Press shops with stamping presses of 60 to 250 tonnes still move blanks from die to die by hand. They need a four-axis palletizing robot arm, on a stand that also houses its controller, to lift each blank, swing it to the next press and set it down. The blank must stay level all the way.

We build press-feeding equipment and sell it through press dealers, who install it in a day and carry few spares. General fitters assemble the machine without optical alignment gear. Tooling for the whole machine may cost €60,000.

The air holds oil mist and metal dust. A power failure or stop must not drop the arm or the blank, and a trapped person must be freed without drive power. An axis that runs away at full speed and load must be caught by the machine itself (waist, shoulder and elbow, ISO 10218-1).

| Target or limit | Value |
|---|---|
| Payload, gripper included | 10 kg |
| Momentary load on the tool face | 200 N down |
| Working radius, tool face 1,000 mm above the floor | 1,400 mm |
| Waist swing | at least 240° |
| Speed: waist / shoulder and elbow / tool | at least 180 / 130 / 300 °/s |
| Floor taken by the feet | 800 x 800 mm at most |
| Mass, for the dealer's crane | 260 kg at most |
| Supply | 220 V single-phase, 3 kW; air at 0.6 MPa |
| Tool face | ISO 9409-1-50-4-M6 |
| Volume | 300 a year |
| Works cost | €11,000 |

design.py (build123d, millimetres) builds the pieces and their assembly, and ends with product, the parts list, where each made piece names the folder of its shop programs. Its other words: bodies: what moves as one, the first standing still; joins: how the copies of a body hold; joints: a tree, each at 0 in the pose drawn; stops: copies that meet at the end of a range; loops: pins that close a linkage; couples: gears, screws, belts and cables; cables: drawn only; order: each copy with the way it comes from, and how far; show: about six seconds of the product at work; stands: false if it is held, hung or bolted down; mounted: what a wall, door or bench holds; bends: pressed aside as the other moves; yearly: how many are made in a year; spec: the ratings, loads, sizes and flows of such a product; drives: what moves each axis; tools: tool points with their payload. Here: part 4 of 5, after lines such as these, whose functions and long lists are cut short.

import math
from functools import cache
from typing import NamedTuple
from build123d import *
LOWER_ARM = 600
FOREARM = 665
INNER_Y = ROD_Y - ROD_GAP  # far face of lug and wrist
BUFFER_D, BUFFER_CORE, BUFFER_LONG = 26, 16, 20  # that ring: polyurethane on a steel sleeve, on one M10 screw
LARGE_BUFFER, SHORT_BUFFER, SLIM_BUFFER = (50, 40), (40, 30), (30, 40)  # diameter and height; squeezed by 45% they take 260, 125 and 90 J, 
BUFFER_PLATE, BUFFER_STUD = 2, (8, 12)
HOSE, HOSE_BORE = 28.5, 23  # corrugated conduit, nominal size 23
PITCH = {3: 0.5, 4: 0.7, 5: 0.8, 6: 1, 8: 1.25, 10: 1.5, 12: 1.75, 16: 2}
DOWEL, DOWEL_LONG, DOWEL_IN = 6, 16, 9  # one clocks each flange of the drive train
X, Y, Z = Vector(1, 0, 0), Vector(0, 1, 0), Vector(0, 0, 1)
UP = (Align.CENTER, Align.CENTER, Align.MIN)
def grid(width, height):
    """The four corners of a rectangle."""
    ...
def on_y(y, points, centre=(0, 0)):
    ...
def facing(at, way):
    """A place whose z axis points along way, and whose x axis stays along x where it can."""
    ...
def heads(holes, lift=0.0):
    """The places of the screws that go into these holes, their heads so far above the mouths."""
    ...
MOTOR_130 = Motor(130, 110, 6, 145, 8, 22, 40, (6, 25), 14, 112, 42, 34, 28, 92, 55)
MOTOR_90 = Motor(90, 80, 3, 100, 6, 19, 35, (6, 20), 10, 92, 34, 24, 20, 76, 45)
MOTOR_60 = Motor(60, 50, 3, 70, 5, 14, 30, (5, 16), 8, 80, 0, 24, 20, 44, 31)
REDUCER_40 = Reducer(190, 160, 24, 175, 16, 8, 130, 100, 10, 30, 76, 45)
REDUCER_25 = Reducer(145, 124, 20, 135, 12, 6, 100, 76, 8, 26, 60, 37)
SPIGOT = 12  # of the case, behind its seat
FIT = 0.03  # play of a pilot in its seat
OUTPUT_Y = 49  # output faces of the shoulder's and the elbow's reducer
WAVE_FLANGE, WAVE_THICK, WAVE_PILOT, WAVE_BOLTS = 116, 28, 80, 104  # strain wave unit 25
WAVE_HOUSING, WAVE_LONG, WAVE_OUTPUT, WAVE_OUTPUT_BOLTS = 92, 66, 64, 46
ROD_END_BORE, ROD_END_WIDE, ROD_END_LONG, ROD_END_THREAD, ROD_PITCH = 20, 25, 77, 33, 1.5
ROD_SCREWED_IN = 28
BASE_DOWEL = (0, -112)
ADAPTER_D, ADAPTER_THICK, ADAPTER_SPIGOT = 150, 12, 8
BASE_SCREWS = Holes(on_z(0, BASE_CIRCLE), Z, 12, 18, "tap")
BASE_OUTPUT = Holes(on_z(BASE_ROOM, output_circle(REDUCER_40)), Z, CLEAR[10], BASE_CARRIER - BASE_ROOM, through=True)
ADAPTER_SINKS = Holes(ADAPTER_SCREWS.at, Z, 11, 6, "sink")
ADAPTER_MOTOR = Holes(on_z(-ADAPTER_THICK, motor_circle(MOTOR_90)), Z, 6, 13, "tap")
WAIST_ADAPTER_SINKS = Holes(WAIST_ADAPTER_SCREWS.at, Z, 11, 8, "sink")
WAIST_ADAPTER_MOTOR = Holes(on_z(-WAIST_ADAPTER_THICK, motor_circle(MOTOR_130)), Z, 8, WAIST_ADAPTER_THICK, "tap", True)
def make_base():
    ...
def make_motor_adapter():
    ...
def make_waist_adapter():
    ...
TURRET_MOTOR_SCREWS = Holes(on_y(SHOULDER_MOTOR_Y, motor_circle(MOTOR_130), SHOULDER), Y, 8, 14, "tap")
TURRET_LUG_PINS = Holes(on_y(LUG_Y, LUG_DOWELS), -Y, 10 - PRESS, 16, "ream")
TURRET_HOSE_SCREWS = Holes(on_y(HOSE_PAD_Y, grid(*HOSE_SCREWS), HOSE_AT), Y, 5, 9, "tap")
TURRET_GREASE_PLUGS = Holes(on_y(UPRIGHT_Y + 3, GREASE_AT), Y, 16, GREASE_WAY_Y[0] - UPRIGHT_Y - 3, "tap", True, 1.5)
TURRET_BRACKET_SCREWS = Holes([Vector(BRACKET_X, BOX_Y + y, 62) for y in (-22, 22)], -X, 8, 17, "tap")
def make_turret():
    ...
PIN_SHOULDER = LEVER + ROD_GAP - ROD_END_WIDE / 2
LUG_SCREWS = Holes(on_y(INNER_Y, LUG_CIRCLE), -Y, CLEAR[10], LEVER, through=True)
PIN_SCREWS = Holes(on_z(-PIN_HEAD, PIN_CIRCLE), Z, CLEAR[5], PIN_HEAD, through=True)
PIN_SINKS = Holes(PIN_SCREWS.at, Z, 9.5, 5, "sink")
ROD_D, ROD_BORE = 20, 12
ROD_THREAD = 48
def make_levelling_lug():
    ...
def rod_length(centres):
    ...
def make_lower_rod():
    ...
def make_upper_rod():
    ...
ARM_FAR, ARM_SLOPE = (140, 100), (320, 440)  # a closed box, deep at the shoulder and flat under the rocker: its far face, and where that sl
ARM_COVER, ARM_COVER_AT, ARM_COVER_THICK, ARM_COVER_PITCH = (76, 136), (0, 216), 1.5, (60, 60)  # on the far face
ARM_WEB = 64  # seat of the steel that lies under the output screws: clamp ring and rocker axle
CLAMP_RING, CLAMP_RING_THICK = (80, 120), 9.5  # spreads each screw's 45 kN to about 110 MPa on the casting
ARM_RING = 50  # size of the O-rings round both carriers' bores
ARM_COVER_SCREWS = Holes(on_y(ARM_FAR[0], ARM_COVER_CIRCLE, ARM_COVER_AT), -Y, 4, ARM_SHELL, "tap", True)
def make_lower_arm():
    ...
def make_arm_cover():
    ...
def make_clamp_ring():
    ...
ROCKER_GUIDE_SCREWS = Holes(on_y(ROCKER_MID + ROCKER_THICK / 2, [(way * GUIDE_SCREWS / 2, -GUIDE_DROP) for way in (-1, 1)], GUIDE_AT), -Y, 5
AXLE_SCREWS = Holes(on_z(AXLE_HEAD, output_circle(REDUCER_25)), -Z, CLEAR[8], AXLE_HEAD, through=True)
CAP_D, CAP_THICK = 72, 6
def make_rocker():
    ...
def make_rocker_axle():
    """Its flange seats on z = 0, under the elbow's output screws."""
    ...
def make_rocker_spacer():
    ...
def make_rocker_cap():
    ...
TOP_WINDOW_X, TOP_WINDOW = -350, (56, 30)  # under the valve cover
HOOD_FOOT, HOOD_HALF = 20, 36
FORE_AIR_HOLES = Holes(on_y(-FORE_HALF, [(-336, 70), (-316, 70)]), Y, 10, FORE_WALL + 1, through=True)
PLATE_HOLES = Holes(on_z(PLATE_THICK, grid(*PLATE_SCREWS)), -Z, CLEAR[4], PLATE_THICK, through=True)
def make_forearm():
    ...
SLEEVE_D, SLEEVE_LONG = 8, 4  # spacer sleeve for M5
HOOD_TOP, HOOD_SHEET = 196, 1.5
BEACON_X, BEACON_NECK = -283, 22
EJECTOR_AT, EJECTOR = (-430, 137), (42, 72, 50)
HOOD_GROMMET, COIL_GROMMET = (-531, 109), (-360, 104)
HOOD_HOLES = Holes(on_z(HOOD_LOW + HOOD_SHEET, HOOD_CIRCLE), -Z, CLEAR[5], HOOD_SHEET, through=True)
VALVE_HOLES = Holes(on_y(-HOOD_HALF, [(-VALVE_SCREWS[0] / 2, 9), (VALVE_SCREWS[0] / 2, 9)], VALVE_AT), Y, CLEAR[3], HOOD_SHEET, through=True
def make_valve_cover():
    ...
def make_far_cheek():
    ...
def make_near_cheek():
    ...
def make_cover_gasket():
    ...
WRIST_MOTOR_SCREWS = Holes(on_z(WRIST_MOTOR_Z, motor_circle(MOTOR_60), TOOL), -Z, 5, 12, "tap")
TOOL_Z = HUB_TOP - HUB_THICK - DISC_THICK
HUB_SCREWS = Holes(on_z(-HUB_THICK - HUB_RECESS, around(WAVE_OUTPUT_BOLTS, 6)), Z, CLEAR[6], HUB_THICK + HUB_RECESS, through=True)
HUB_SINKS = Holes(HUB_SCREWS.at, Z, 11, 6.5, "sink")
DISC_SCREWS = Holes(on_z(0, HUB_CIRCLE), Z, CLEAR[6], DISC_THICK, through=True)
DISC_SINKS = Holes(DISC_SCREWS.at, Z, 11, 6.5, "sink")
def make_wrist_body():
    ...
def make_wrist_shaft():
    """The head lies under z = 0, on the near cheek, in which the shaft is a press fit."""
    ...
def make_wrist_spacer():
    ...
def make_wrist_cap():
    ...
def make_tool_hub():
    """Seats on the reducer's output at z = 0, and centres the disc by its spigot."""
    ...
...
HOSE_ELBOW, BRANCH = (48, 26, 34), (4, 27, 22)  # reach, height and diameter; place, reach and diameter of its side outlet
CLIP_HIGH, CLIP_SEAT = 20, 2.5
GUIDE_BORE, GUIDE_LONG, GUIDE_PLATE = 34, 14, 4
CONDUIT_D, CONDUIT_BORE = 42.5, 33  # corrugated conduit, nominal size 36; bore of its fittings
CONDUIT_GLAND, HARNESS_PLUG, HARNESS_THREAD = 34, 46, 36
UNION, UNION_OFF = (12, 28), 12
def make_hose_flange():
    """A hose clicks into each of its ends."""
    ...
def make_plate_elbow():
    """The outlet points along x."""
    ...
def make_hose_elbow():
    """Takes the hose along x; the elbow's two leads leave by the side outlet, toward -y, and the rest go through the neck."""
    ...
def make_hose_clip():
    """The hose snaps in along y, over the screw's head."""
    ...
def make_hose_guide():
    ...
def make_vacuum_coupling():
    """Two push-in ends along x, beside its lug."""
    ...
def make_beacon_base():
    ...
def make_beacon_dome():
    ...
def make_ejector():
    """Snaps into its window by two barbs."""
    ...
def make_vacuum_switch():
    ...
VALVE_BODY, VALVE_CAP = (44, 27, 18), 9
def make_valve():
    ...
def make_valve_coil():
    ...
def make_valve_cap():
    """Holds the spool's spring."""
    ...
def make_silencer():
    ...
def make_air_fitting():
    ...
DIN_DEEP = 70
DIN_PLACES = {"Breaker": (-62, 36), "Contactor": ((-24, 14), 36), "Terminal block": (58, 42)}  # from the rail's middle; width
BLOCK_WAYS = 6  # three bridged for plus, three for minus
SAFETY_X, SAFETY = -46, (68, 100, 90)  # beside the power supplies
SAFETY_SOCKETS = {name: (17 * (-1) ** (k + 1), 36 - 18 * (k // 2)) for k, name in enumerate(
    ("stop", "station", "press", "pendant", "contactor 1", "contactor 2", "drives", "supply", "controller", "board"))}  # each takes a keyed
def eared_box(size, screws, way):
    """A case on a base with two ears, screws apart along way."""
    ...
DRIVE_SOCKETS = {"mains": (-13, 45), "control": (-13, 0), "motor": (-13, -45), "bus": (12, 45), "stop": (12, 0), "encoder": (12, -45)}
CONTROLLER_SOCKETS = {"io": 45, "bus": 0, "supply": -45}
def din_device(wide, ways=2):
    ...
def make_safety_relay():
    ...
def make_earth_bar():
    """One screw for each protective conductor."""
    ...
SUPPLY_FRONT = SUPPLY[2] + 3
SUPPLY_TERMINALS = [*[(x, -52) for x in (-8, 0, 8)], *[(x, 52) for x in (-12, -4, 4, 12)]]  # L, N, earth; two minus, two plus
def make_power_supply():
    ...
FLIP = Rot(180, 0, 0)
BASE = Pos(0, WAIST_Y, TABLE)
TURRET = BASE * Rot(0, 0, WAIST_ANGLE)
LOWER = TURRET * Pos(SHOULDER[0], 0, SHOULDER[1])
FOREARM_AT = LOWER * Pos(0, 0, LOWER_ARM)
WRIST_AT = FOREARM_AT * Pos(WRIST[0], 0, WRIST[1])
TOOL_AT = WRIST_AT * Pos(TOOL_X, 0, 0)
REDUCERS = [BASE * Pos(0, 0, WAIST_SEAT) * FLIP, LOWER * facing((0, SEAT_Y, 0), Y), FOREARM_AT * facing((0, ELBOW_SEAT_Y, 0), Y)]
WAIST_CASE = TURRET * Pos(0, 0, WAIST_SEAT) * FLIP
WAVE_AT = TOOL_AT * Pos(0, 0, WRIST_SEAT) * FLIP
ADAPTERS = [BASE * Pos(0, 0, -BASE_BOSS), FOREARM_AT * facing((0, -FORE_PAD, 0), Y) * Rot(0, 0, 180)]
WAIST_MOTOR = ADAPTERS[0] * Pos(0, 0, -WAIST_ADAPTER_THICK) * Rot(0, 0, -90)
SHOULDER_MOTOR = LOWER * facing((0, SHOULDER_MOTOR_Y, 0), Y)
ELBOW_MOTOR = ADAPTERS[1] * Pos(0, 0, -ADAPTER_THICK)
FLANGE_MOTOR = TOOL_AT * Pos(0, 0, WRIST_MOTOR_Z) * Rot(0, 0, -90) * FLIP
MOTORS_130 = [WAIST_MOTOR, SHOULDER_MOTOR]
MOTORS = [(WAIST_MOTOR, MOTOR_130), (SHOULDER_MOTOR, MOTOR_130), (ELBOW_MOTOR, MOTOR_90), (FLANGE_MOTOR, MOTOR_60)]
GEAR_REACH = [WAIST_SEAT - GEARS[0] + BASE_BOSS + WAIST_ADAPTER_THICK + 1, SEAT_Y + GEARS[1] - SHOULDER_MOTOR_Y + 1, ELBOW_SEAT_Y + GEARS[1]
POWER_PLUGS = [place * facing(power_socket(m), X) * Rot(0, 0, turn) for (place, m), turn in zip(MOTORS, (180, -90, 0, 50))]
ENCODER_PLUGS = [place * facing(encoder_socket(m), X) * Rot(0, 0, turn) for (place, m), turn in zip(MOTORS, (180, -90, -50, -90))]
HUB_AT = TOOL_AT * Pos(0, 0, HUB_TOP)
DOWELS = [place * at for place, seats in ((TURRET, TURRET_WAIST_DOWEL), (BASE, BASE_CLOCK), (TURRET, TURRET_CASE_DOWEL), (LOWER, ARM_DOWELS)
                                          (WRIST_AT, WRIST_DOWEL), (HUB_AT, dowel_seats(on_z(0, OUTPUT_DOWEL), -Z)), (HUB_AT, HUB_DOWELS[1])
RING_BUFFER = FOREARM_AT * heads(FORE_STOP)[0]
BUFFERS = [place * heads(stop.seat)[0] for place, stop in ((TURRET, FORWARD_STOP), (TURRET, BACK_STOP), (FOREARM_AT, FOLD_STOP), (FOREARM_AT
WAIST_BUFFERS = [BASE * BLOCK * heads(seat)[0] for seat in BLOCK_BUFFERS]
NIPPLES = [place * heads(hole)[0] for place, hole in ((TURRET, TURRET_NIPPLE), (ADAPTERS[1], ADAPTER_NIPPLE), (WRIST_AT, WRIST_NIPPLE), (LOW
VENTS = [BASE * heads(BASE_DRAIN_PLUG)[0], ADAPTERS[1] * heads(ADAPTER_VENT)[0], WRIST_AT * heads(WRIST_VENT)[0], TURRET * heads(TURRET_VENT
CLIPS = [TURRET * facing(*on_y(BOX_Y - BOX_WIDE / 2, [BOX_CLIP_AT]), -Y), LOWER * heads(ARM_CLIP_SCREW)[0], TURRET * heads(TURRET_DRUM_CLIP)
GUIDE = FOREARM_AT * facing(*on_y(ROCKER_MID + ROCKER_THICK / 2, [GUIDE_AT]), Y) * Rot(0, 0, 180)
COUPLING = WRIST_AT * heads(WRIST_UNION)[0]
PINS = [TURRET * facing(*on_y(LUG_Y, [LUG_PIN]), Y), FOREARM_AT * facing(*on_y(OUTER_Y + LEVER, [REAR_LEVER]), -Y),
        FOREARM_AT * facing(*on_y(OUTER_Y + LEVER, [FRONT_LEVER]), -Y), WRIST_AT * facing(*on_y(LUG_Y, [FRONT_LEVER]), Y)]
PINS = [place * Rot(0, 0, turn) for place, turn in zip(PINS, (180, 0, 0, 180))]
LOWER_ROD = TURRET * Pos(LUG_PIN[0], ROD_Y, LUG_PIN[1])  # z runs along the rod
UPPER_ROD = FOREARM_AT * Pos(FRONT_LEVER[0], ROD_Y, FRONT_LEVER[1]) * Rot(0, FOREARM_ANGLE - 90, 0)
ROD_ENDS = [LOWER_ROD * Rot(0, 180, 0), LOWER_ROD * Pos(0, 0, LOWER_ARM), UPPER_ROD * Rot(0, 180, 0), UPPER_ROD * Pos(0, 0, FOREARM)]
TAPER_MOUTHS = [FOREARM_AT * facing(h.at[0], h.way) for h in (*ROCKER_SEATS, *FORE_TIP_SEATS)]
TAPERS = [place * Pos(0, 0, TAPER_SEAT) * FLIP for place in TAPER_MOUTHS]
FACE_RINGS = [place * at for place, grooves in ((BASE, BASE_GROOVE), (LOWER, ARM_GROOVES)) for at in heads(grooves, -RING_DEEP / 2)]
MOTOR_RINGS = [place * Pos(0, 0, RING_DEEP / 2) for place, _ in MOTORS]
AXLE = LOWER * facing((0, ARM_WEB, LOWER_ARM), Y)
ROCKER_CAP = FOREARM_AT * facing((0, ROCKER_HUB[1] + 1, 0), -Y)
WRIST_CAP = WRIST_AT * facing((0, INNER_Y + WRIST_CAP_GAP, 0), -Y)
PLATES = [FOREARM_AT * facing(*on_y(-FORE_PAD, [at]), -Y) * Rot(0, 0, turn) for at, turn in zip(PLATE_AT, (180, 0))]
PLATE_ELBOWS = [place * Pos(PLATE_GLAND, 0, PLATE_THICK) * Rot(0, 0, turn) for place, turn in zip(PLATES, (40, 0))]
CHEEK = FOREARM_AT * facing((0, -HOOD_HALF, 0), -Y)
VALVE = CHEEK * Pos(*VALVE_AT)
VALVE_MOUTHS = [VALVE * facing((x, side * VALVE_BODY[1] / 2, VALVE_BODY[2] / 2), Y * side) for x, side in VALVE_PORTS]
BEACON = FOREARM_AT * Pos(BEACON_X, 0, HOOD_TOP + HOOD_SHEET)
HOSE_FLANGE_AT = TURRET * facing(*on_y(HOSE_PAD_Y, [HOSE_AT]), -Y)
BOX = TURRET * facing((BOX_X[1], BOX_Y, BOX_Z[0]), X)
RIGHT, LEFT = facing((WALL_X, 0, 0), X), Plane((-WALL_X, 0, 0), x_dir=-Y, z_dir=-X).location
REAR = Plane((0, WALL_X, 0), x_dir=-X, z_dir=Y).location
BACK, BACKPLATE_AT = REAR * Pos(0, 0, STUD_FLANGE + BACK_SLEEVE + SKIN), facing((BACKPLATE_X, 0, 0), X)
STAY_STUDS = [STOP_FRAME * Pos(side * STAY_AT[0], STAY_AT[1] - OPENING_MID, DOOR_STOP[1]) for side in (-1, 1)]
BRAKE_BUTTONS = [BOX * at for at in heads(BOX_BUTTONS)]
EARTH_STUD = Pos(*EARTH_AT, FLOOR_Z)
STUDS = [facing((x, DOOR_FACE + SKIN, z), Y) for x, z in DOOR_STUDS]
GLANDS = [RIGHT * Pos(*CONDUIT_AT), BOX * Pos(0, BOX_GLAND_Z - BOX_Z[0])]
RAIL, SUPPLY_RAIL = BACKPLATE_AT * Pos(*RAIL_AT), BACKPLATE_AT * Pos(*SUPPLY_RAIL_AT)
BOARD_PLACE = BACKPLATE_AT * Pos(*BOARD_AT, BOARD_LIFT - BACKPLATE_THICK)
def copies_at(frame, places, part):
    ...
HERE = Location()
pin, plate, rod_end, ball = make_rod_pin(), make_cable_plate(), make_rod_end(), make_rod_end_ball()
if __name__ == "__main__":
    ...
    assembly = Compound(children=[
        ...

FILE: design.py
        *copies_at(SUPPLY_RAIL, [Pos(x, 0) for x in SUPPLIES_X], make_power_supply()),  # Power supply
        RAIL * Pos(DIN_PLACES["Breaker"][0], 0) * din_device(DIN_PLACES["Breaker"][1]),  # Breaker-1
        *[RAIL * Pos(x, 0) * din_device(DIN_PLACES["Contactor"][1]) for x in DIN_PLACES["Contactor"][0]],  # Contactor
        SUPPLY_RAIL * Pos(SAFETY_X, 0) * make_safety_relay(),  # Safety relay-1
        RAIL * Pos(DIN_PLACES["Terminal block"][0], 0) * din_device(DIN_PLACES["Terminal block"][1], BLOCK_WAYS),  # Terminal block-1
        BACKPLATE_AT * Pos(*EARTH_BAR_AT) * make_earth_bar(),  # Earth bar-1
        BACKPLATE_AT * Pos(*FILTER_AT) * eared_box((FILTER_SCREWS - 12, 52, 40), FILTER_SCREWS, X),  # Mains filter-1
        *[BACKPLATE_AT * Pos(FILTER_AT[0] + x, FILTER_AT[1], 40) * Box(16, 36, 12, align=UP) for x in (-32, 32)],  # Mains filter terminals
        BACKPLATE_AT * Pos(*BATTERY_AT) * eared_box((BATTERY_SCREWS - 12, 62, 22), BATTERY_SCREWS, X),  # Encoder battery box-1
        *copies_at(BACKPLATE_AT, heads(PLATE_SMALL, 2), button_screw(4, 8)),  # Gear screw
        *[BACKPLATE_AT * Pos(p) * ring(3, PLATE_BOARD.d, 0, BOARD_LIFT) for p in PLATE_BOARD.at],  # Board standoff
        BOARD_PLACE * make_io_board(),  # IO board-1
        *[BOARD_PLACE * Pos(u, v, BOARD_THICK) * button_screw(3, 6) for u, v in grid(*BOARD_SCREWS)],  # Board screw
        Pos(*BRAKE_BATTERY_AT, FLOOR_Z) * eared_box(BRAKE_BATTERY, BRAKE_BATTERY_SCREWS, Y),  # Brake battery-1
        *copies_at(Pos(0, 0, FLOOR_Z), heads(FLOOR_BATTERY, 2), button_screw(4, 10)),  # Battery screw
        *copies_at(Pos(0, 0, FLOOR_Z), [at * FLIP for at in heads(FLOOR_BATTERY, -SKIN)], locking_nut(4, 7, 2.9, 5)),  # Battery nut

        BASE * make_base(),  # Base-1
        *copies_at(BASE, heads(BASE_SCREWS, TOP_PLATE), cap_screw(12, 30)),  # Base screw
        BASE * Pos(*BASE_DOWEL, -10) * dowel(8, 20),  # Base dowel-1
        BASE * BLOCK * make_stop_block(),  # Stop block-1
        *copies_at(BASE * BLOCK, heads(BLOCK_HOLES, -BLOCK_SINKS.depth), cap_screw(10, 30)),  # Block screw
        *copies_at(BASE * BLOCK, heads(BLOCK_PINS, 1 - BLOCK_HIGH - TOP_PLATE), dowel(BLOCK_PINS.d, 35)),  # Block dowel
        *copies_at(HERE, WAIST_BUFFERS, make_waist_buffer()),  # Waist buffer
        *copies_at(HERE, WAIST_BUFFERS, make_waist_buffer_foot()),  # Waist buffer foot
        *[place * Pos(0, 0, WAIST_BUFFER_PLATE) * cap_screw(8, 16) for place in WAIST_BUFFERS],  # Waist buffer screw
        BUFFERS[0] * buffer_pad(*LARGE_BUFFER),  # Large buffer-1
        BUFFERS[0] * buffer_foot(LARGE_BUFFER[0]),  # Large buffer foot-1
        *copies_at(HERE, BUFFERS[1:3], buffer_pad(*SHORT_BUFFER)),  # Short buffer
        *copies_at(HERE, BUFFERS[1:3], buffer_foot(SHORT_BUFFER[0])),  # Short buffer foot
        BUFFERS[3] * buffer_pad(*SLIM_BUFFER),  # Slim buffer-1
        BUFFERS[3] * buffer_foot(SLIM_BUFFER[0]),  # Slim buffer foot-1
        RING_BUFFER * ring(10.5, BUFFER_CORE, 0, BUFFER_LONG),  # Buffer sleeve-1
        RING_BUFFER * ring(BUFFER_CORE, BUFFER_D, 1, BUFFER_LONG - 1),  # Buffer-1
        RING_BUFFER * Pos(0, 0, BUFFER_LONG) * cap_screw(10, 40),  # Buffer screw-1
        *copies_at(HERE, DOWELS, dowel(DOWEL, DOWEL_LONG)),  # Clocking dowel
        TURRET * make_turret(),  # Turret-1
        WAIST_CASE * reducer_case(REDUCER_40),  # Waist reducer case-1
        REDUCERS[0] * reducer_carrier(REDUCER_40),  # Waist reducer carrier-1
        *copies_at(WAIST_CASE, [Pos(0, 0, z) for z in (-SPIGOT, REDUCER_40.long - 28)], reducer_bearing(REDUCER_40)),  # Waist main bearing
        WAIST_CASE * Pos(0, 0, REDUCER_40.long - 18) * reducer_seal(REDUCER_40),  # Waist lip seal-1
        WAIST_MOTOR * input_gear(MOTOR_130, GEAR_REACH[0]),  # Waist input gear-1
        REDUCERS[1] * reducer_case(REDUCER_40),  # Shoulder reducer case-1
        REDUCERS[1] * reducer_carrier(REDUCER_40),  # Shoulder reducer carrier-1
        *copies_at(REDUCERS[1], [Pos(0, 0, z) for z in (-SPIGOT, REDUCER_40.long - 28)], reducer_bearing(REDUCER_40)),  # Shoulder main bearing
        REDUCERS[1] * Pos(0, 0, REDUCER_40.long - 18) * reducer_seal(REDUCER_40),  # Shoulder lip seal-1
        SHOULDER_MOTOR * input_gear(MOTOR_130, GEAR_REACH[1]),  # Shoulder input gear-1
        REDUCERS[2] * reducer_case(REDUCER_25),  # Elbow reducer case-1
        REDUCERS[2] * reducer_carrier(REDUCER_25),  # Elbow reducer carrier-1
        *copies_at(REDUCERS[2], [Pos(0, 0, z) for z in (-SPIGOT, REDUCER_25.long - 28)], reducer_bearing(REDUCER_25)),  # Elbow main bearing
        REDUCERS[2] * Pos(0, 0, REDUCER_25.long - 18) * reducer_seal(REDUCER_25),  # Elbow lip seal-1
        ELBOW_MOTOR * input_gear(MOTOR_90, GEAR_REACH[2]),  # Elbow input gear-1
        WAVE_AT * make_circular_spline(),  # Circular spline-1
        WAVE_AT * make_flexspline(),  # Flexspline-1
        WAVE_AT * ring(WAVE_RACE[0] + 0.06, *WAVE_RACE[1:]),  # Crossed roller bearing-1
        WAVE_AT * ring(WAVE_OUTPUT - FIT, WAVE_RACE[1], WAVE_RACE[3] + 0.5, WAVE_LONG - 3),  # Flange lip seal-1
        FLANGE_MOTOR * make_wave_generator(),  # Wave generator-1
        *[place * at * cap_screw(8, 35) for place in (WAIST_CASE, REDUCERS[1]) for at in heads(case_holes(REDUCER_40))],  # Case screw
        *copies_at(REDUCERS[2], heads(case_holes(REDUCER_25)), cap_screw(6, 35)),  # Elbow case screw
        *copies_at(WAVE_AT, heads(WAVE_CASE_HOLES), cap_screw(5, 40)),  # Wave screw
        *copies_at(BASE, heads(BASE_OUTPUT), cap_screw(10, 35)),  # Waist output screw
        LOWER * facing((0, ARM_WEB, 0), Y) * make_clamp_ring(),  # Clamp ring-1
        *copies_at(REDUCERS[1], heads(output_holes(REDUCER_40), ARM_WEB - OUTPUT_Y + CLAMP_RING_THICK), cap_screw(10, 40)),  # Shoulder output screw
        *copies_at(AXLE, heads(AXLE_SCREWS), cap_screw(8, 35)),  # Elbow output screw
        *[place * Pos(0, 0, -SPIGOT / 2) * o_ring(REDUCER_40.pilot) for place in (WAIST_CASE, REDUCERS[1])],  # O-ring 154
        *[place * o_ring(REDUCER_25.pilot) for place in (*[a * Pos(0, 0, ADAPTER_SPIGOT / 2) for a in ADAPTERS], REDUCERS[2] * Pos(0, 0, -SPIGOT / 2), FACE_RINGS[0])],  # O-ring 118
        WAVE_AT * Pos(0, 0, -3) * o_ring(WAVE_PILOT),  # O-ring 75-1
        *copies_at(HERE, FACE_RINGS[1:], o_ring(ARM_RING)),  # O-ring 46
        *copies_at(HERE, MOTOR_RINGS[:2], motor_ring(MOTOR_130)),  # O-ring 114
        MOTOR_RINGS[2] * motor_ring(MOTOR_90),  # O-ring 84-1
        MOTOR_RINGS[3] * motor_ring(MOTOR_60),  # O-ring 54-1
        ADAPTERS[0] * make_waist_adapter(),  # Waist adapter-1
        ADAPTERS[1] * make_motor_adapter(),  # Motor adapter-1
        *[place * at * cap_screw(6, 16) for place, sinks in zip(ADAPTERS, (WAIST_ADAPTER_SINKS, ADAPTER_SINKS)) for at in heads(sinks, -sinks.depth)],  # Adapter screw
        ELBOW_MOTOR * motor_stator(MOTOR_90),  # Motor 90 stator-1
        ELBOW_MOTOR * motor_rotor(MOTOR_90),  # Motor 90 rotor-1
        ELBOW_MOTOR * motor_brake(MOTOR_90),  # Motor 90 brake-1
        ELBOW_MOTOR * motor_encoder(MOTOR_90),  # Motor 90 encoder-1
        ELBOW_MOTOR * motor_key(MOTOR_90),  # Motor 90 key-1
        *copies_at(ADAPTERS[1], heads(ADAPTER_MOTOR, MOTOR_90.flange), cap_screw(6, 20)),  # Motor 90 screw
        *copies_at(HERE, MOTORS_130, motor_stator(MOTOR_130)),  # Motor 130 stator
        *copies_at(HERE, MOTORS_130, motor_rotor(MOTOR_130)),  # Motor 130 rotor
        *copies_at(HERE, MOTORS_130, motor_brake(MOTOR_130)),  # Motor 130 brake
        *copies_at(HERE, MOTORS_130, motor_encoder(MOTOR_130)),  # Motor 130 encoder
        *copies_at(HERE, MOTORS_130, motor_key(MOTOR_130)),  # Motor 130 key
        *[place * at * cap_screw(8, 25) for place, holes in ((ADAPTERS[0], WAIST_ADAPTER_MOTOR), (TURRET, TURRET_MOTOR_SCREWS)) for at in heads(holes, MOTOR_130.flange)],  # Motor 130 screw
        FLANGE_MOTOR * motor_stator(MOTOR_60),  # Motor 60 stator-1
        FLANGE_MOTOR * motor_rotor(MOTOR_60),  # Motor 60 rotor-1
        FLANGE_MOTOR * motor_encoder(MOTOR_60),  # Motor 60 encoder-1
        FLANGE_MOTOR * motor_key(MOTOR_60),  # Motor 60 key-1
        *copies_at(WRIST_AT, heads(WRIST_MOTOR_SCREWS, MOTOR_60.flange), cap_screw(5, 16)),  # Motor 60 screw
        *[place * Pos(0, 0, m.stub + 5) * cap_screw(5, 16) for place, m in MOTORS],  # End screw
        *copies_at(HERE, POWER_PLUGS[:2], elbow_plug(MOTOR_130.socket)),  # Power plug
        *copies_at(HERE, POWER_PLUGS[2:], elbow_plug(MOTOR_90.socket)),  # Motor plug
        *copies_at(HERE, ENCODER_PLUGS, elbow_plug(SMALL_SOCKET)),  # Encoder plug
        *copies_at(TURRET, heads(TURRET_GREASE_PLUGS), make_grease_plug()),  # Grease plug
        *copies_at(HERE, NIPPLES, make_grease_nipple()),  # Grease nipple
        *copies_at(HERE, VENTS, make_vent_plug()),  # Vent plug

        TURRET * make_levelling_lug(),  # Levelling lug-1
        *copies_at(TURRET, heads(LUG_SCREWS), ring(10.5, 28, 0, 4)),  # Lug washer
        *copies_at(TURRET, heads(LUG_SCREWS, 4), cap_screw(10, 40)),  # Lug screw
        *copies_at(TURRET, heads(TURRET_LUG_PINS, -14), dowel(10, 32)),  # Lug dowel
        TURRET * make_box_bracket(),  # Box bracket-1
        BOX * make_cable_box(),  # Cable box-1
        *copies_at(TURRET, heads(TURRET_BRACKET_SCREWS, BRACKET_THICK), cap_screw(8, 20)),  # Bracket screw
        HOSE_FLANGE_AT * make_hose_flange(),  # Hose flange-1
        *copies_at(TURRET, heads(TURRET_HOSE_SCREWS, 5), cap_screw(5, 12)),  # Hose flange screw
        LOWER * make_lower_arm(),  # Lower arm-1
        LOWER * facing(*on_y(ARM_FAR[0], [ARM_COVER_AT]), Y) * make_arm_cover(),  # Arm cover-1
        *copies_at(LOWER, heads(ARM_COVER_SCREWS, ARM_COVER_THICK), button_screw(4, 8)),  # Arm cover screw
        *copies_at(HERE, CLIPS, make_hose_clip()),  # Hose clip
        *[place * Pos(0, 0, CLIP_SEAT) * button_screw(5, 12) for place in CLIPS],  # Clip screw
        CLIPS[0] * Pos(0, 0, -BOX_SHEET) * FLIP * locking_nut(5, 8, 4.7, 6.2),  # Clip nut-1
        GUIDE * make_hose_guide(),  # Hose guide-1
        *copies_at(FOREARM_AT, heads(ROCKER_GUIDE_SCREWS, GUIDE_PLATE), button_screw(5, 12)),  # Guide screw
        AXLE * make_rocker_axle(),  # Rocker axle-1
        FOREARM_AT * make_rocker(),  # Rocker-1
        ROCKER_CAP * make_rocker_cap(),  # Rocker cap-1
        ROCKER_CAP * Pos(0, 0, -CAP_THICK) * FLIP * button_screw(10, 35),  # Rocker cap screw-1
        *copies_at(HERE, TAPERS, make_taper_outer_ring()),  # Taper outer ring
        *copies_at(HERE, TAPERS, make_taper_inner_ring()),  # Taper inner ring
        TAPERS[0] * FLIP * make_rocker_spacer(),  # Rocker spacer-1
        TAPERS[2] * FLIP * make_wrist_spacer(),  # Wrist spacer-1
        *copies_at(HERE, TAPER_MOUTHS, make_shaft_seal()),  # Shaft seal
        FOREARM_AT * make_forearm(),  # Forearm-1
        *copies_at(HERE, PLATES, plate),  # Cable plate
        *[place * at * button_screw(4, 10) for place in PLATES for at in heads(PLATE_HOLES)],  # Plate screw
        PLATE_ELBOWS[0] * make_plate_elbow(),  # Plate elbow-1
        PLATE_ELBOWS[1] * make_hose_elbow(),  # Hose elbow-1
        FOREARM_AT * make_cover_gasket(),  # Cover gasket-1
        FOREARM_AT * make_valve_cover(),  # Valve cover-1
        FOREARM_AT * make_near_cheek(),  # Near cheek-1
        FOREARM_AT * make_far_cheek(),  # Far cheek-1
        *copies_at(FOREARM_AT, heads(HOOD_HOLES, -HOOD_SHEET - SLEEVE_LONG), make_sleeve()),  # Cover sleeve
        *copies_at(FOREARM_AT, heads(HOOD_HOLES), button_screw(5, 12)),  # Valve cover screw
        *copies_at(FOREARM_AT, heads(FORE_AIR_HOLES), make_air_bush()),  # Air bush
        BEACON * make_beacon_base(),  # Beacon base-1
        BEACON * make_beacon_dome(),  # Beacon dome-1
        CHEEK * Pos(*EJECTOR_AT) * make_ejector(),  # Vacuum ejector-1
        CHEEK * Pos(*EJECTOR_AT) * make_vacuum_switch(),  # Vacuum switch-1
        VALVE * make_valve(),  # Solenoid valve-1
        VALVE * make_valve_coil(),  # Valve coil-1
        VALVE * make_valve_cap(),  # Valve cap-1
        *copies_at(FOREARM_AT, heads(VALVE_HOLES, VALVE_BODY[2]), cap_screw(3, 25)),  # Valve screw
        *copies_at(FOREARM_AT, [at * FLIP for at in heads(VALVE_HOLES, -HOOD_SHEET)], locking_nut(3, 5.5, 2.4, 4)),  # Valve nut
        *copies_at(HERE, VALVE_MOUTHS[::2], make_air_fitting()),  # Air fitting
        *copies_at(HERE, VALVE_MOUTHS[1::2], make_silencer()),  # Silencer
        WRIST_AT * make_wrist_body(),  # Wrist body-1
        COUPLING * make_vacuum_coupling(),  # Vacuum coupling-1
        COUPLING * Pos(0, 0, 3) * button_screw(4, 10),  # Coupling screw-1
        WRIST_AT * facing((0, -INNER_Y, 0), Y) * make_wrist_shaft(),  # Wrist shaft-1
        WRIST_CAP * make_wrist_cap(),  # Wrist cap-1
        WRIST_CAP * Pos(0, 0, -CAP_THICK) * FLIP * cap_screw(10, 60),  # Wrist cap screw-1
        HUB_AT * make_tool_hub(),  # Tool hub-1
        *copies_at(HUB_AT, heads(HUB_SCREWS, -HUB_SINKS.depth), cap_screw(6, 20)),  # Hub screw
        TOOL_AT * Pos(0, 0, TOOL_Z) * make_tool_disc(),  # Tool disc-1
        *copies_at(TOOL_AT * Pos(0, 0, TOOL_Z), heads(DISC_SCREWS, -DISC_SINKS.depth), cap_screw(6, 16)),  # Disc screw
        *copies_at(HERE, PINS, pin),  # Rod pin
        *[place * at * cap_screw(5, 12) for place in PINS for at in heads(PIN_SCREWS, -PIN_SINKS.depth)],  # Pin screw
        *[place * Pos(0, 0, PIN_SHOULDER + ROD_END_WIDE) * ring(10.5, 28, 0, 4) for place in PINS],  # Pin washer
        *[place * Pos(0, 0, PIN_SHOULDER + ROD_END_WIDE + 4) * button_screw(10, 20) for place in PINS],  # Pin end screw
        LOWER_ROD * Pos(0, 0, ROD_END_LONG - ROD_SCREWED_IN) * make_lower_rod(),  # Lower rod-1
        UPPER_ROD * Pos(0, 0, ROD_END_LONG - ROD_SCREWED_IN) * make_upper_rod(),  # Upper rod-1
        *copies_at(HERE, ROD_ENDS[::2], rod_end),  # Rod end
        *copies_at(HERE, ROD_ENDS[::2], ball),  # Rod end ball
        *[place * Pos(0, 0, -ROD_END_LONG - 10) * nut(ROD_D, 30, 10) for place in ROD_ENDS[::2]],  # Jam nut
        *copies_at(HERE, ROD_ENDS[1::2], rod_end),  # Left-hand rod end
        *copies_at(HERE, ROD_ENDS[1::2], ball),  # Left-hand rod end ball
        *[place * Pos(0, 0, -ROD_END_LONG - 10) * nut(ROD_D, 30, 10) for place in ROD_ENDS[1::2]],  # Left-hand jam nut
    ])


# ---------------------------------------------------------------- cable ways: lists of (body, point, direction)
F = "frame"
BEND = 4  # radius at a corner, in diameters
STAY_LOW = 525  # makes the stays 530 long, taut at 110 degrees
RISER_X = 200  # the arm's leads rise here to the conduit


def via(body, place, *points):
    """Points on one body in the frame of place; three more numbers give the direction there."""
    frame = Plane(place)
    return [(body, frame.from_local_coords(p[:3]), (frame.from_local_coords(p[3:]) - frame.origin).normalized() if p[3:] else None) for p in points]

def flowing(run):
    """Gives each point that has none the direction between its neighbours."""
    return [(body, at, way or ((at - run[k - 1][1]).normalized() + (run[k + 1][1] - at).normalized()).normalized()) for k, (body, at, way) in enumerate(run)]


def cornered(d, *corners, body=F):
    """Straight runs between corners that are rounded to suit the cable."""
    ways = [(b - a).normalized() for a, b in zip(corners, corners[1:])]
    run = [(body, corners[0], ways[0])]
    for corner, a, b in zip(corners[1:], ways, ways[1:]):
        cut = BEND * d * math.tan(math.radians(a.get_angle(b)) / 2)
        run += [(body, corner - a * cut, a), (body, corner + b * cut, b)] if cut > 0.5 else []
    return [*run, (body, corners[-1], ways[-1])]


def strand(run, radius, angle):
    """One lead of a bundle, so far off its middle."""
    side, lead = Plane(run[0][1], x_dir=run[0][2].cross(Y), z_dir=run[0][2]).x_dir.rotate(Axis((0, 0, 0), run[0][2]), angle), []
    for body, at, way in run:
        side = (side - way * side.dot(way)).normalized()
        lead.append((body, at + side * radius, way))
    return lead


def cable(d, finish, *runs):
    return {"d": d, "finish": finish, "through": [[body, list(at), list(way)] for body, at, way in flowing([p for run in runs for p in run])]}


def into_plug(body, place, d=SMALL_SOCKET):
    reach, drop = plug_sizes(d)
    return via(body, place, (0, drop, reach, 0, -1, 0))


# The conduit's loop is 1350 long, for the waist's whole range
CONDUIT = [*via(F, GLANDS[0], (0, 0, -45, 0, 0, 1), (0, 0, CONDUIT_GLAND, 0, 0, 1)),
           *via(F, Location(), (410, 175, 770), (476, 222, 652), (508, 365, 604), (504, 520, 695), (482, 535, 875)),
           *via("turret", TURRET, (504, 76, 168)), *via("turret", GLANDS[1], (0, 0, HARNESS_PLUG, 0, 0, -1))]
# The hose is held at the cable box, in the turret's wall, on the drum, in the lower arm and at the forearm. It crosses shoulder and elbow near their axes, and slides through the eye
# on the rocker as the forearm sinks; the loop behind the elbow holds that slack
TURRET_HOSE = [*via("turret", TURRET, (183, -112, 304, 0.5, -0.4, -1)), *via("turret", CLIPS[0], (0, 0, CLIP_HIGH, 0, -1, 0)),
               *via("turret", TURRET, (184, -158, 142), (78, -178, 116)), *via("turret", HOSE_FLANGE_AT, (0, 0, HOSE_SOCKET, 0, 0, -1))]
ARM_HOSE = [*via("turret", HOSE_FLANGE_AT, (0, 0, -HOSE_SOCKET, 0, 0, -1)), *via("turret", CLIPS[2], (0, 0, CLIP_HIGH, 0, 1, 0)), *via("turret", TURRET, (-18, 184, 142), (-66, 208, 214)),
            *via("lower arm", LOWER, (-2, 142, 32, -0.1, -0.8, 1)), *via("lower arm", CLIPS[1], (0, 0, CLIP_HIGH, 0, -1, 0)),
            *via("lower arm", LOWER, (0, 102, 320, 0, 0, 1), (-4, 126, 454), (-24, 203, 540)),
            *via("rocker", FOREARM_AT, (37, 262, 105)), *via("rocker", GUIDE, (0, 0, GUIDE_LONG / 2, 0, 0, -1)), *via("rocker", FOREARM_AT, (88, -21, 138)),
            *via("forearm", FOREARM_AT, (-54, -78, 76)), *via("forearm", PLATE_ELBOWS[1], (HOSE_ELBOW[0], 0, HOSE_ELBOW[1], -1, 0, 0))]
CONDUIT, TURRET_HOSE, ARM_HOSE = flowing(CONDUIT), flowing(TURRET_HOSE), flowing(ARM_HOSE)
IN_HOSE = [*TURRET_HOSE, *ARM_HOSE]
INTO_FOREARM = [*IN_HOSE, *via("forearm", PLATE_ELBOWS[1], (HOSE_ELBOW[1], 0, HOSE_ELBOW[1], -1, 0, 0), (0, 0, 0, 0, 0, -1), (0, 0, -10, 0, 0, -1)),
                *via("forearm", FOREARM_AT, (-190, 0, 50, -1, 0, 0))]
TO_WRIST = [*INTO_FOREARM, *via("forearm", FOREARM_AT, (-497, 0, 51, -1, 0, 0)),
            *via("forearm", PLATE_ELBOWS[0], (0, 0, -10, 0, 0, 1), (0, 0, 0, 0, 0, 1), (PLATE_ELBOW, 0, PLATE_ELBOW, 1, 0, 0)), *via("forearm", WRIST_AT, (55, -76, -42, -1, 0, -0.9)),
            *via("wrist", WRIST_AT, (-36, -80, -62, -1, 0, 0.25))]


def in_hose(run, wide, narrow=None):
    """One lead of the arm's bundle: its radius and angle in the hose, and from the forearm's plate on."""
    return strand(run, *wide)[:len(IN_HOSE)] + (strand(run, *narrow)[len(IN_HOSE):] if narrow else [])


def gear(at, dx=0.0, dy=0.0, deep=0.0):
    """A point so far in front of the backplate."""
    return (BACKPLATE_AT * Pos(at[0] + dx, at[1] + dy, deep)).position


def drive_socket(joint, name):
    return gear(DRIVES_AT[("flange", "elbow", "shoulder", "waist").index(joint)], *DRIVE_SOCKETS[name], DRIVE[2] + 10)


def controller_socket(name):
    return gear(CONTROLLER_AT, 0, CONTROLLER_SOCKETS[name], DRIVE[2] - 22)


def board_terminal(name):
    return gear(BOARD_AT, *BOARD_TERMINALS[name], BOARD_LIFT - BACKPLATE_THICK + BOARD_THICK + 10)


def rail_terminals(name, side, k=0):
    """The two screws at the top (1) or the bottom (-1) of a device on the rail."""
    x, wide = DIN_PLACES[name]
    return [gear(RAIL_AT, (x[k] if name == "Contactor" else x) + u * wide / 4, side * 32, 44) for u in (-1, 1)]


def block_terminals(way, side):
    """A plus and a minus screw of the terminal block."""
    x, wide = DIN_PLACES["Terminal block"]
    return [gear(RAIL_AT, x + wide * ((k + 0.5) / BLOCK_WAYS - 0.5), side * 32, 44) for k in (way, way + BLOCK_WAYS // 2)]


def safety_socket(name):
    return gear(SUPPLY_RAIL_AT, SAFETY_X + SAFETY_SOCKETS[name][0], SAFETY_SOCKETS[name][1], SAFETY[2] + 10)


def earth_screw(k):
    return gear(EARTH_BAR_AT, (k - (EARTH_WAYS - 1) / 2) * EARTH_PITCH, 0, 6)


def supply_terminals(k, *numbers):
    return [gear(SUPPLY_RAIL_AT, SUPPLIES_X[k] + SUPPLY_TERMINALS[n][0], SUPPLY_TERMINALS[n][1], SUPPLY_FRONT - 6) for n in numbers]


def panel_terminals(place, at, deep, dy=0):
    return [(place * Pos(at[0] + u, at[1] + dy, -deep)).position for u in (-4, 4)]


def battery_terminals(y, z):
    """A plus and a minus on the left side of the brakes' battery."""
    return [Vector(BRAKE_BATTERY_AT[0] - BRAKE_BATTERY[0] / 2, BRAKE_BATTERY_AT[1] + y + u, FLOOR_Z + z) for u in (-4, 4)]


def lane(point, deep):
    return Vector(BACKPLATE_X + deep, point.Y, point.Z)


def wire(d, finish, a, b, deep, first=None):
    """From terminal to terminal in a plane so far in front of the backplate; first: the way in which it leaves the rear wall or the floor."""
    start = [a, a + first] if first else [a]
    return cable(d, finish, cornered(d, *start, lane(start[-1], deep), lane(b, deep), b))


def both(d, finishes, starts, ends, deep, first=None):
    return [wire(d, finish, a, b, deep + k * d, first) for k, (finish, a, b) in enumerate(zip(finishes, starts, ends))]


def looped(d, finish, start, name, deep, offset=0):
    """From drive to drive: each plug takes the lead that comes and the one that goes on."""
    sockets = [drive_socket(joint, name) + Z * offset for joint in JOINTS]
    return [wire(d, finish, a, b - Z * d / 2, deep) for a, b in zip([start, *[s + Z * d / 2 for s in sockets]], sockets)]


def up_the_arm(d, finish, start, angle, *rest):
    """Two leads: from the cabinet through the conduit to the harness plug, and on from its socket; start: the corners up to the cabinet's right side."""
    radius = 10.5 * (angle is not None)
    inside = strand(CONDUIT, radius, angle or 0)
    foot, top = Vector(RISER_X, start[-1].Y, start[-1].Z), Vector(RISER_X, inside[0][1].Y, inside[0][1].Z)
    socket_back = ("turret", inside[-1][1] + inside[-1][2] * (HARNESS_PLUG + 12), inside[-1][2])
    return [cable(d, finish, cornered(d, *start, foot, top, inside[0][1])[:-1], inside), cable(d, finish, [socket_back], *rest)]


def to_waist(d, name, plug, size):
    start, end = drive_socket("waist", name), into_plug(F, plug, size)[0][1]
    return cable(d, BLACK_SHEATH, cornered(d, start, lane(start, 190), Vector(end.X, end.Y, start.Z), end))


def in_hood(d, finish, *corners):
    return cable(d, finish, cornered(d, *[(FOREARM_AT * Pos(*c)).position for c in corners], body="forearm"))


def button_loop(upper, lower):
    """The cores that go on from one brake button to the next."""
    corners = [(place * Pos(0, y, -deep)).position for place, y, deep in ((upper, -5, 40), (upper, -5, 60), (lower, 5, 60), (lower, 5, 40))]
    return cable(4, GREY_SHEATH, cornered(4, *corners, body="turret"))


def stay(anchor, stud):
    """A steel cord with an eye at each end, which hangs in a loop while the door is shut."""
    top, end = [(place * Pos(0, 0, STUD_FLANGE + 0.5)).position - Z * 5 for place in (anchor, stud)]
    low = Vector((top.X + end.X) / 2, (top.Y + end.Y) / 2, STAY_LOW)
    across = Vector(end.X - top.X, end.Y - top.Y).normalized()
    turn = (Vector(end.X, end.Y) - Vector(top.X, top.Y)).length / 2
    return cable(2, "stainless steel", [(F, top, -Z), (F, Vector(top.X, top.Y, STAY_LOW + turn), -Z), (F, low, across), (F, Vector(end.X, end.Y, STAY_LOW + turn), Z), ("door", end, Z)])


BLACK_SHEATH, GREY_SHEATH, AIR = "black rubber", "#4a4d52 plastic", "black plastic"
MAINS, DC, EARTH = ("brown plastic", "blue plastic"), ("red plastic", "black plastic"), "#9cc21c plastic"
JOINTS = ("waist", "shoulder", "elbow", "flange")
FILTER_IN, FILTER_OUT = [[gear(FILTER_AT, x, y, 52) for y in (-10, 10)] for x in (-32, 32)]
FANS = [panel_terminals(RIGHT, (at[0] - 53, at[1] + 40), SKIN + FAN_DEEP) for at in FANS_AT]
EJECTOR_BACK = EJECTOR[2] - 4 - HOOD_HALF
AIR_IN = [(REAR * Pos(x, y, z)).position for x, y, z in ((REGULATOR_AT[0] + 22, REGULATOR_AT[1], 26), (AIR_AT[0], REGULATOR_AT[1], 26), (*AIR_AT, 26), (*AIR_AT, -70))]
BRANCH_OUT = [via("forearm", PLATE_ELBOWS[1], (BRANCH[0] + x, -BRANCH[1], HOSE_ELBOW[1] + z, 0, -1, 0)) for x, z in ((0, -2.5), (0, 4.8))]
CABLES = [
    cable(CONDUIT_D, BLACK_SHEATH, CONDUIT[1:]),
    cable(HOSE, BLACK_SHEATH, TURRET_HOSE),
    cable(HOSE, GREY_SHEATH, ARM_HOSE),
    # motors and encoders
    to_waist(11, "motor", POWER_PLUGS[0], MOTOR_130.socket),
    to_waist(6, "encoder", ENCODER_PLUGS[0], SMALL_SOCKET),
    *up_the_arm(11, GREY_SHEATH, [drive_socket("shoulder", "motor")], None, via("turret", TURRET, (190, -66, 300), (166, -108, 232), (150, -170, 172), (72, -175, 160)),
                into_plug("turret", POWER_PLUGS[1], MOTOR_130.socket)),
    *up_the_arm(6, BLACK_SHEATH, [drive_socket("shoulder", "encoder")], 0, via("turret", TURRET, (180, -58, 300), (152, -104, 236), (140, -186, 180), (50, -222, 190), (0, -236, 214)),
                into_plug("turret", ENCODER_PLUGS[1])),
    *up_the_arm(9, BLACK_SHEATH, [drive_socket("elbow", "motor")], 45, in_hose(IN_HOSE, (6, 0)), BRANCH_OUT[0], via("forearm", FOREARM_AT, (-120, -66, -8, 1, 0, 0)),
                into_plug("forearm", POWER_PLUGS[2], MOTOR_90.socket)),
    *up_the_arm(5, BLACK_SHEATH, [drive_socket("elbow", "encoder")], 90, in_hose(IN_HOSE, (8.2, 290)), BRANCH_OUT[1], via("forearm", FOREARM_AT, (-140, -100, 0), (-100, -142, 32)),
                into_plug("forearm", ENCODER_PLUGS[2])),
    *up_the_arm(7, GREY_SHEATH, [drive_socket("flange", "motor")], 135, in_hose(TO_WRIST, (7.3, 80), (4.6, 35)), into_plug("wrist", POWER_PLUGS[3], MOTOR_60.socket)),
    *up_the_arm(5, BLACK_SHEATH, [drive_socket("flange", "encoder")], 180, in_hose(TO_WRIST, (8.2, 135), (5.8, 125)),
                via("wrist", WRIST_AT, (-105, -84, -44), (-155, -76, -22), (-176, -60, 22)), into_plug("wrist", ENCODER_PLUGS[3])),
    # signals and air on the forearm
    *up_the_arm(5, GREY_SHEATH, [board_terminal("arm")], 225, in_hose(INTO_FOREARM, (8.2, 237), (5.8, 285)),
                via("forearm", FOREARM_AT, (-320, 6, 52, -1, 0, 0), (TOP_WINDOW_X, 6, 85, 0, 0, 1), (-380, 22, 150), (-405, 29, 160), (-422, EJECTOR_BACK, 160, 0, -1, 0))),
    in_hood(3, BLACK_SHEATH, (-414, EJECTOR_BACK, 168), (-414, 26, 168), (BEACON_X, 0, 160), (BEACON_X, 0, HOOD_TOP + HOOD_SHEET - 12)),
    in_hood(3, BLACK_SHEATH, (-414, EJECTOR_BACK, 148), (-414, 26, 148), (COIL_GROMMET[0], 10, COIL_GROMMET[1]), (COIL_GROMMET[0], -60, COIL_GROMMET[1]), (-335, -60, COIL_GROMMET[1]),
            (-335, -45, 124), (-362, -45, 124)),
    *up_the_arm(6, AIR, AIR_IN, 315, in_hose(INTO_FOREARM, (7.8, 185), (5.2, 200)),
                via("forearm", FOREARM_AT, (-290, 0, 64, -1, 0, 0.1), (-316, -36, 70, 0, -1, 0), (-318, -60, 94, 0, 0, 1)), via("forearm", VALVE_MOUTHS[2], (0, 0, 18, 0, 0, -1))),
    cable(6, "clear", via("forearm", VALVE_MOUTHS[0], (0, 0, 18, 0, 0, 1)),
          via("forearm", FOREARM_AT, (-336, -58, 92, 0, 0, -1), (-336, -34, 70, 0, 1, 0), (-354, -8, 92, -0.2, 0, 1), (-370, 12, 122), (-406, 31, 130), (-424, EJECTOR_BACK, 128, 0, -1, 0))),
    cable(6, AIR, via("forearm", FOREARM_AT, (-442, EJECTOR_BACK, 112, 0, 1, 0), (-466, 30, 111, -1, 0, 0), (-510, 8, 110), (HOOD_GROMMET[0], -30, HOOD_GROMMET[1], 0, -1, 0), (-545, -68, 96),
                      (-572, -86, 50), (-622, -84, -6)), via("wrist", WRIST_AT, (-10, -74, -76)), via("wrist", COUPLING, (UNION[1] / 2, UNION_OFF, UNION[0] / 2 + 0.5, -1, 0, 0))),
    # mains
    *[cable(3.5, finish, cornered(3.5, a, a - Y * 60, b - Y * 24, b)) for finish, a, b in zip(MAINS, panel_terminals(REAR, MAINS_AT, 24, 3), panel_terminals(REAR, SWITCH_AT, 60, -5))],
    *both(3.5, MAINS, panel_terminals(REAR, SWITCH_AT, 60, 5), rail_terminals("Breaker", 1), 140, -Y * 16),
    *both(3.5, MAINS, rail_terminals("Breaker", -1), FILTER_IN, 72),
    *both(3.5, MAINS, FILTER_OUT, rail_terminals("Contactor", 1), 90),
    *both(3.5, MAINS, rail_terminals("Contactor", -1), rail_terminals("Contactor", 1, 1), 82),
    *[lead for finish, start, z in zip(MAINS, rail_terminals("Contactor", -1, 1), (11, 0)) for lead in looped(3.5, finish, start, "mains", 178, z)],
    *both(2.5, MAINS, FILTER_OUT, supply_terminals(0, 0, 1), 128),
    *both(2.5, MAINS, supply_terminals(0, 0, 1), supply_terminals(1, 0, 1), 134),
    # earth
    *[wire(3.5, EARTH, earth_screw(k), drive_socket(joint, "mains") - Z * 11, 186 + 4 * k) for k, joint in enumerate(JOINTS[::-1])],
    wire(3.5, EARTH, (EARTH_STUD * Pos(0, 19, 8.4)).position, earth_screw(4), 206, Y * 30),
    cable(3.5, EARTH, cornered(3.5, earth_screw(5), lane(earth_screw(5), 210), Vector(-70, -170, 600), Vector(-120, -230, 570)), via("door", STUDS[2], (0, 0, STUD_LONG, 0, 0, -1))),
    *[wire(2.5, EARTH, earth_screw(6 + k), *supply_terminals(k, 2), 146 + 4 * k) for k in (0, 1)],
    wire(3.5, EARTH, panel_terminals(REAR, MAINS_AT, 24, -5)[0], earth_screw(EARTH_WAYS - 1), 156, -Y * 20),
    # 24 V
    *both(2.5, DC, supply_terminals(0, 5, 4), [controller_socket("supply") + Z * z for z in (5, -5)], 160),
    *both(2.5, DC, supply_terminals(0, 6, 3), block_terminals(0, 1), 128),
    *[lead for k, fan in enumerate(FANS, 1) for lead in both(1.5, DC, fan, block_terminals(k, 1), 218)],
    *[lead for finish, start, z in zip(DC, block_terminals(0, -1), (6, -6)) for lead in looped(2.5, finish, start, "control", 192, z)],
    *both(2.5, DC, supply_terminals(1, 5, 4), [board_terminal("supply") + Y * y for y in (-2.54, 2.54)], 166),
    *both(2, DC, supply_terminals(1, 6, 3), [safety_socket("supply") + Y * y for y in (-4, 4)], 134),
    *both(2.5, DC, block_terminals(1, -1), battery_terminals(20, 40), 213),  # charges the brakes' battery
    *both(2.5, DC, battery_terminals(-30, 26), [board_terminal("battery") + Y * y for y in (-2.54, 2.54)], 222),
    *[wire(4, GREY_SHEATH, board_terminal(joint), drive_socket(joint, "motor") + Z * 12, 180 + 5 * k) for k, joint in enumerate(JOINTS[:3])],
    *[wire(3, GREY_SHEATH, gear(BATTERY_AT, 18 - 12 * k, -10, 22), drive_socket(joint, "encoder") + Z * 10, 200) for k, joint in enumerate(JOINTS)],
    # stop circuit: each cable has several cores, and a plug of its own on the safety relay
    wire(5, GREY_SHEATH, panel_terminals(REAR, STOP_AT, 47)[0], safety_socket("stop"), 172, -Y * 24),  # two channels
    wire(6, GREY_SHEATH, panel_terminals(REAR, STATION_AT, 24)[0], safety_socket("station"), 178, -Y * 30),  # from outside the guard: stop in two channels, and reset
    wire(6, GREY_SHEATH, panel_terminals(REAR, PENDANT_AT, 24)[1], safety_socket("pendant"), 186, -Y * 30),  # stop, enabling switch and teach key
    wire(6, GREY_SHEATH, panel_terminals(RIGHT, PRESS_PLUG_AT, 18)[1], safety_socket("press"), 194),  # guard in, stop out
    *[wire(4, GREY_SHEATH, safety_socket(f"contactor {k + 1}"), gear(RAIL_AT, x, 0, DIN_DEEP), 120 + 30 * k) for k, x in enumerate(DIN_PLACES["Contactor"][0])],  # coil and mirror contact
    *looped(4, GREY_SHEATH, safety_socket("drives"), "stop", 180),  # torque off, two channels
    wire(5, GREY_SHEATH, safety_socket("board"), board_terminal("enable"), 140),  # supplies of brakes and release relays
    wire(4, GREY_SHEATH, safety_socket("controller"), controller_socket("io") + Z * 9, 148),
    *up_the_arm(5, GREY_SHEATH, [board_terminal("free")], 270, via("turret", BOX, (-8, 218, -42), (-30, 176, -40, 0, -1, 0)), via("turret", BRAKE_BUTTONS[2], (0, 5, -40, 0, 0, 1))),
    *[button_loop(upper, lower) for lower, upper in zip(BRAKE_BUTTONS, BRAKE_BUTTONS[1:])],
    # signals
    wire(6, GREY_SHEATH, panel_terminals(REAR, PENDANT_AT, 24)[0], controller_socket("bus") + Z * 8, 176, -Y * 40),
    wire(6, GREY_SHEATH, panel_terminals(RIGHT, PRESS_PLUG_AT, 18)[0], board_terminal("press"), 204),
    wire(6, GREY_SHEATH, board_terminal("controller"), controller_socket("io") - Z * 4, 156),
    *looped(5, "green plastic", controller_socket("bus") - Z * 8, "bus", 184),
    # the door's stays
    *[stay(anchor, stud) for anchor, stud in zip(STAY_STUDS, STUDS)],
]

# ---------------------------------------------------------------- the product
BLUE, WHITE, BLACK = "#7fdcf2 paint", "#f1f1f4 paint", "#1b1c20 paint"
MOTOR_GREY = "#3c3a48 paint"
STEEL, SHEET, SHAFT, ALLOY, CAST, IRON = "mild steel S235", "steel DC01", "alloy steel 42CrMo4", "aluminium 6061-T6", "aluminium A356", "ductile iron"
PU = "rubber, polyurethane 90 A"
BODIES = {"frame": []}


def made(material, finish, **more):
    return {"material": material, "finish": finish, **more}


def unit(name, material, finish, grams, *threads, **more):
    return {"bought": name, "material": material, "finish": finish, "grams": grams, **({"threads": list(threads)} if threads else {}), **more}


def thread(male, d, pitch, start, end):
    return {"male": male, "d": d, "pitch": pitch, "from": list(start), "to": list(end)}


def tapped(holes):
    return [thread(False, holes.d, PITCH[holes.d], p, p + holes.way * holes.depth) for p in holes.at]


def neck(d, pitch, long):
    return thread(True, d, pitch, (0, 0, 0), (0, 0, -long))


def lock_nut(d, pitch, flats, high):
    return unit(f"hex lock nut M{d}x{pitch}, {flats} across flats, {high} high", "brass", "nickel", round((0.866 * flats**2 - 0.785 * d**2) * high / 120, 1), thread(False, d, pitch, (0, 0, 0), (0, 0, high)))


def screws(finish="blackened steel", **sizes):
    return {name.replace("_", " "): {"bought": size, "finish": finish} for name, size in sizes.items()}


def motor_parts(m, name, grams):
    """grams: stator, rotor, brake, encoder."""
    sockets = [thread(True, d, 1, at, at + X * SOCKET_LONG) for at, d in ((power_socket(m), m.socket), (encoder_socket(m), SMALL_SOCKET))]
    parts = {"stator": unit(name, "aluminium, iron and copper", MOTOR_GREY, grams[0], sockets[0]),
             "rotor": unit(name, "steel with magnets", "ground steel", grams[1], thread(False, 5, PITCH[5], (0, 0, m.stub), (0, 0, m.stub - END_SCREW_DEEP))),
             "brake": unit(name, "steel and copper", MOTOR_GREY, grams[2]),
             "encoder": unit(name, "aluminium", MOTOR_GREY, grams[3], sockets[1]),
             "key": unit(f"parallel key DIN 6885 A {m.key[0]} x {m.key[0]} x {m.key[1]}", "steel C45", "steel", round(m.key[0] ** 2 * m.key[1] / 135))}
    return {f"Motor {m.frame} {part}": entry for part, entry in parts.items() if part != "brake" or m.brake}


def reducer_parts(joint, r, name, grams):
    """grams: case, carrier, each main bearing, input gear."""
    return {f"{joint} reducer case": unit(name, "bearing steel", "blackened steel", grams[0]),
            f"{joint} reducer carrier": unit(name, "alloy steel", "ground steel", grams[1], *tapped(output_holes(r))),
            f"{joint} main bearing": unit(name, "bearing steel", "ground steel", grams[2]),
            f"{joint} lip seal": unit(name, "rubber NBR", "black rubber", 20),
            f"{joint} input gear": unit(name, "case-hardening steel 16MnCr5", "ground steel", grams[3])}


def buffer_parts(name, d, high):
    """The stud is set in thread lock."""
    bought = f"stop buffer, polyurethane 90 A, {d} x {high}, bonded on a steel plate with an M8 stud"
    return {name: unit(bought, PU, "black rubber", round(d**2 * high / 1060)),
            f"{name} foot": unit(bought, "steel", "zinc steel", round(d**2 / 80) + 5, neck(BUFFER_STUD[0], PITCH[BUFFER_STUD[0]], BUFFER_STUD[1]))}


def rod_threads(centres):
    long = rod_length(centres)  # the second thread is left-hand, as are its rod end and jam nut; they are listed without a hand
    return [thread(True, ROD_D, ROD_PITCH, (0, 0, 0), (0, 0, ROD_THREAD)), thread(True, ROD_D, ROD_PITCH, (0, 0, long), (0, 0, long - ROD_THREAD))]


def rod_end_parts(prefix, hand):
    name = f"female rod end M20 x 1.5, {hand}-hand, bore 20, 42.5 kN"
    return {f"{prefix}od end": unit(name, "zinc steel", "zinc steel", 286, thread(False, ROD_D, ROD_PITCH, (0, 0, -ROD_END_LONG), (0, 0, ROD_END_THREAD - ROD_END_LONG))),
            f"{prefix}od end ball": unit(name, "bearing steel", "chrome", 94)}


WAVE = "strain wave reducer, unit 25 with crossed roller bearing, 50 to 1, 39 N m"
TAPER = "taper roller bearing 32005, 25 x 47 x 15"
LATCH, FAN_NAME = "flush lever latch 86 x 34, quarter turn, locked by a key", "axial fan 120 x 120 x 25, 24 V, 4 W, 135 m3/h"
STOP, SWITCH = "latching mushroom stop switch for a 22 mm hole, two break contacts, 24 V", "main switch 22 mm, 2-pole, 25 A, 250 V, with detent"
BEACON_NAME, EJECTOR_NAME, VALVE_NAME = "LED beacon 24 V 2 W, dome 58", "vacuum ejector with vacuum switch 24 V, snap-in", "pneumatic solenoid valve, normally open, G1/8, 24 V DC 2 W"
BUFFER_NAME, HARNESS = "stop buffer, polyurethane 26 x 18 bonded on a steel sleeve 16 x 10.5 x 20", "of a keyed hybrid connector, 48 crimp contacts and a 6 mm air coupling"
WAIST_BUFFER_NAME = "block buffer, polyurethane 90 A, 50 x 30 x 70, bonded on a steel plate for one M8 screw"
MADE = {
    "Foot": made(STEEL, BLUE, threads=tapped(JACK_HOLE)),
    **{name: made(STEEL, BLUE) for name in ("Left leg", "Right leg", "Rear leg", "Low rail", "Long rail", "Short rail", "Top plate", "Door stop", "Stop block")},
    **{name: made(SHEET, BLUE) for name in ("Cabinet floor", "Right panel", "Left panel", "Rear wall", "Back panel", "Door")},
    "Backplate": made("aluminium 5052-H32", "aluminium"),
    "IO board": made("FR4", "green plastic"),
    "Base": made(IRON, BLACK),
    **{name: made(ALLOY, "aluminium") for name in ("Motor adapter", "Waist adapter")},
    "Turret": made(IRON, BLUE),
    "Levelling lug": made(ALLOY, WHITE),
    "Box bracket": made(STEEL, BLACK),
    "Cable box": made(SHEET, BLACK),
    "Lower arm": made(CAST, BLUE),
    "Rocker axle": made(SHAFT, "blackened steel"),
    "Rocker": made(CAST, WHITE),
    "Rocker cap": made(SHAFT, "blackened steel"),
    "Forearm": made(CAST, WHITE),
    "Cable plate": made(SHEET, "#4a4f78 paint"),
    "Cover gasket": made("foam", "black rubber"),
    **{name: made(SHEET, WHITE) for name in ("Valve cover", "Near cheek", "Far cheek")},
    "Wrist body": made(CAST, WHITE),
    "Wrist shaft": made(SHAFT, "blackened steel"),
    "Wrist cap": made(SHAFT, "blackened steel"),
    "Tool hub": made(ALLOY, "aluminium"),
    "Tool disc": made(ALLOY, "black anodised"),
    "Rod pin": made(SHAFT, "zinc steel"),
    "Lower rod": made("stainless steel 304", "stainless steel", threads=rod_threads(LOWER_ARM)),
    "Upper rod": made("stainless steel 304", "stainless steel", threads=rod_threads(FOREARM)),
    **{name: made(SHAFT, "ground steel") for name in ("Rocker spacer", "Wrist spacer")},
    "Clamp ring": made(SHAFT, "blackened steel"),
    "Arm cover": made(SHEET, BLUE),
}
BOUGHT = {
    **motor_parts(MOTOR_130, "AC servo motor 130 frame, 220 V 1.5 kW, 4.8 N m, 3000 rpm, 24 V brake 10 N m, 17-bit absolute encoder, oil seal", (4300, 1500, 1300, 300)),
    **motor_parts(MOTOR_90, "AC servo motor 90 frame, 220 V 750 W, 2.4 N m, 3000 rpm, 24 V brake 4 N m, 17-bit absolute encoder, oil seal", (2000, 750, 700, 150)),
    **motor_parts(MOTOR_60, "AC servo motor 60 frame, 220 V 400 W, 1.27 N m, 3000 rpm, 17-bit absolute encoder, oil seal", (850, 330, 0, 100)),
    **reducer_parts("Waist", REDUCER_40, "two-stage cycloidal reducer 40, turning case, 80 to 1, 412 N m", (2700, 5600, 320, 330)),
    **reducer_parts("Shoulder", REDUCER_40, "two-stage cycloidal reducer 40, 121 to 1, 412 N m", (2700, 5600, 320, 230)),
    **reducer_parts("Elbow", REDUCER_25, "two-stage cycloidal reducer 25, 121 to 1, 245 N m", (1300, 2300, 200, 170)),
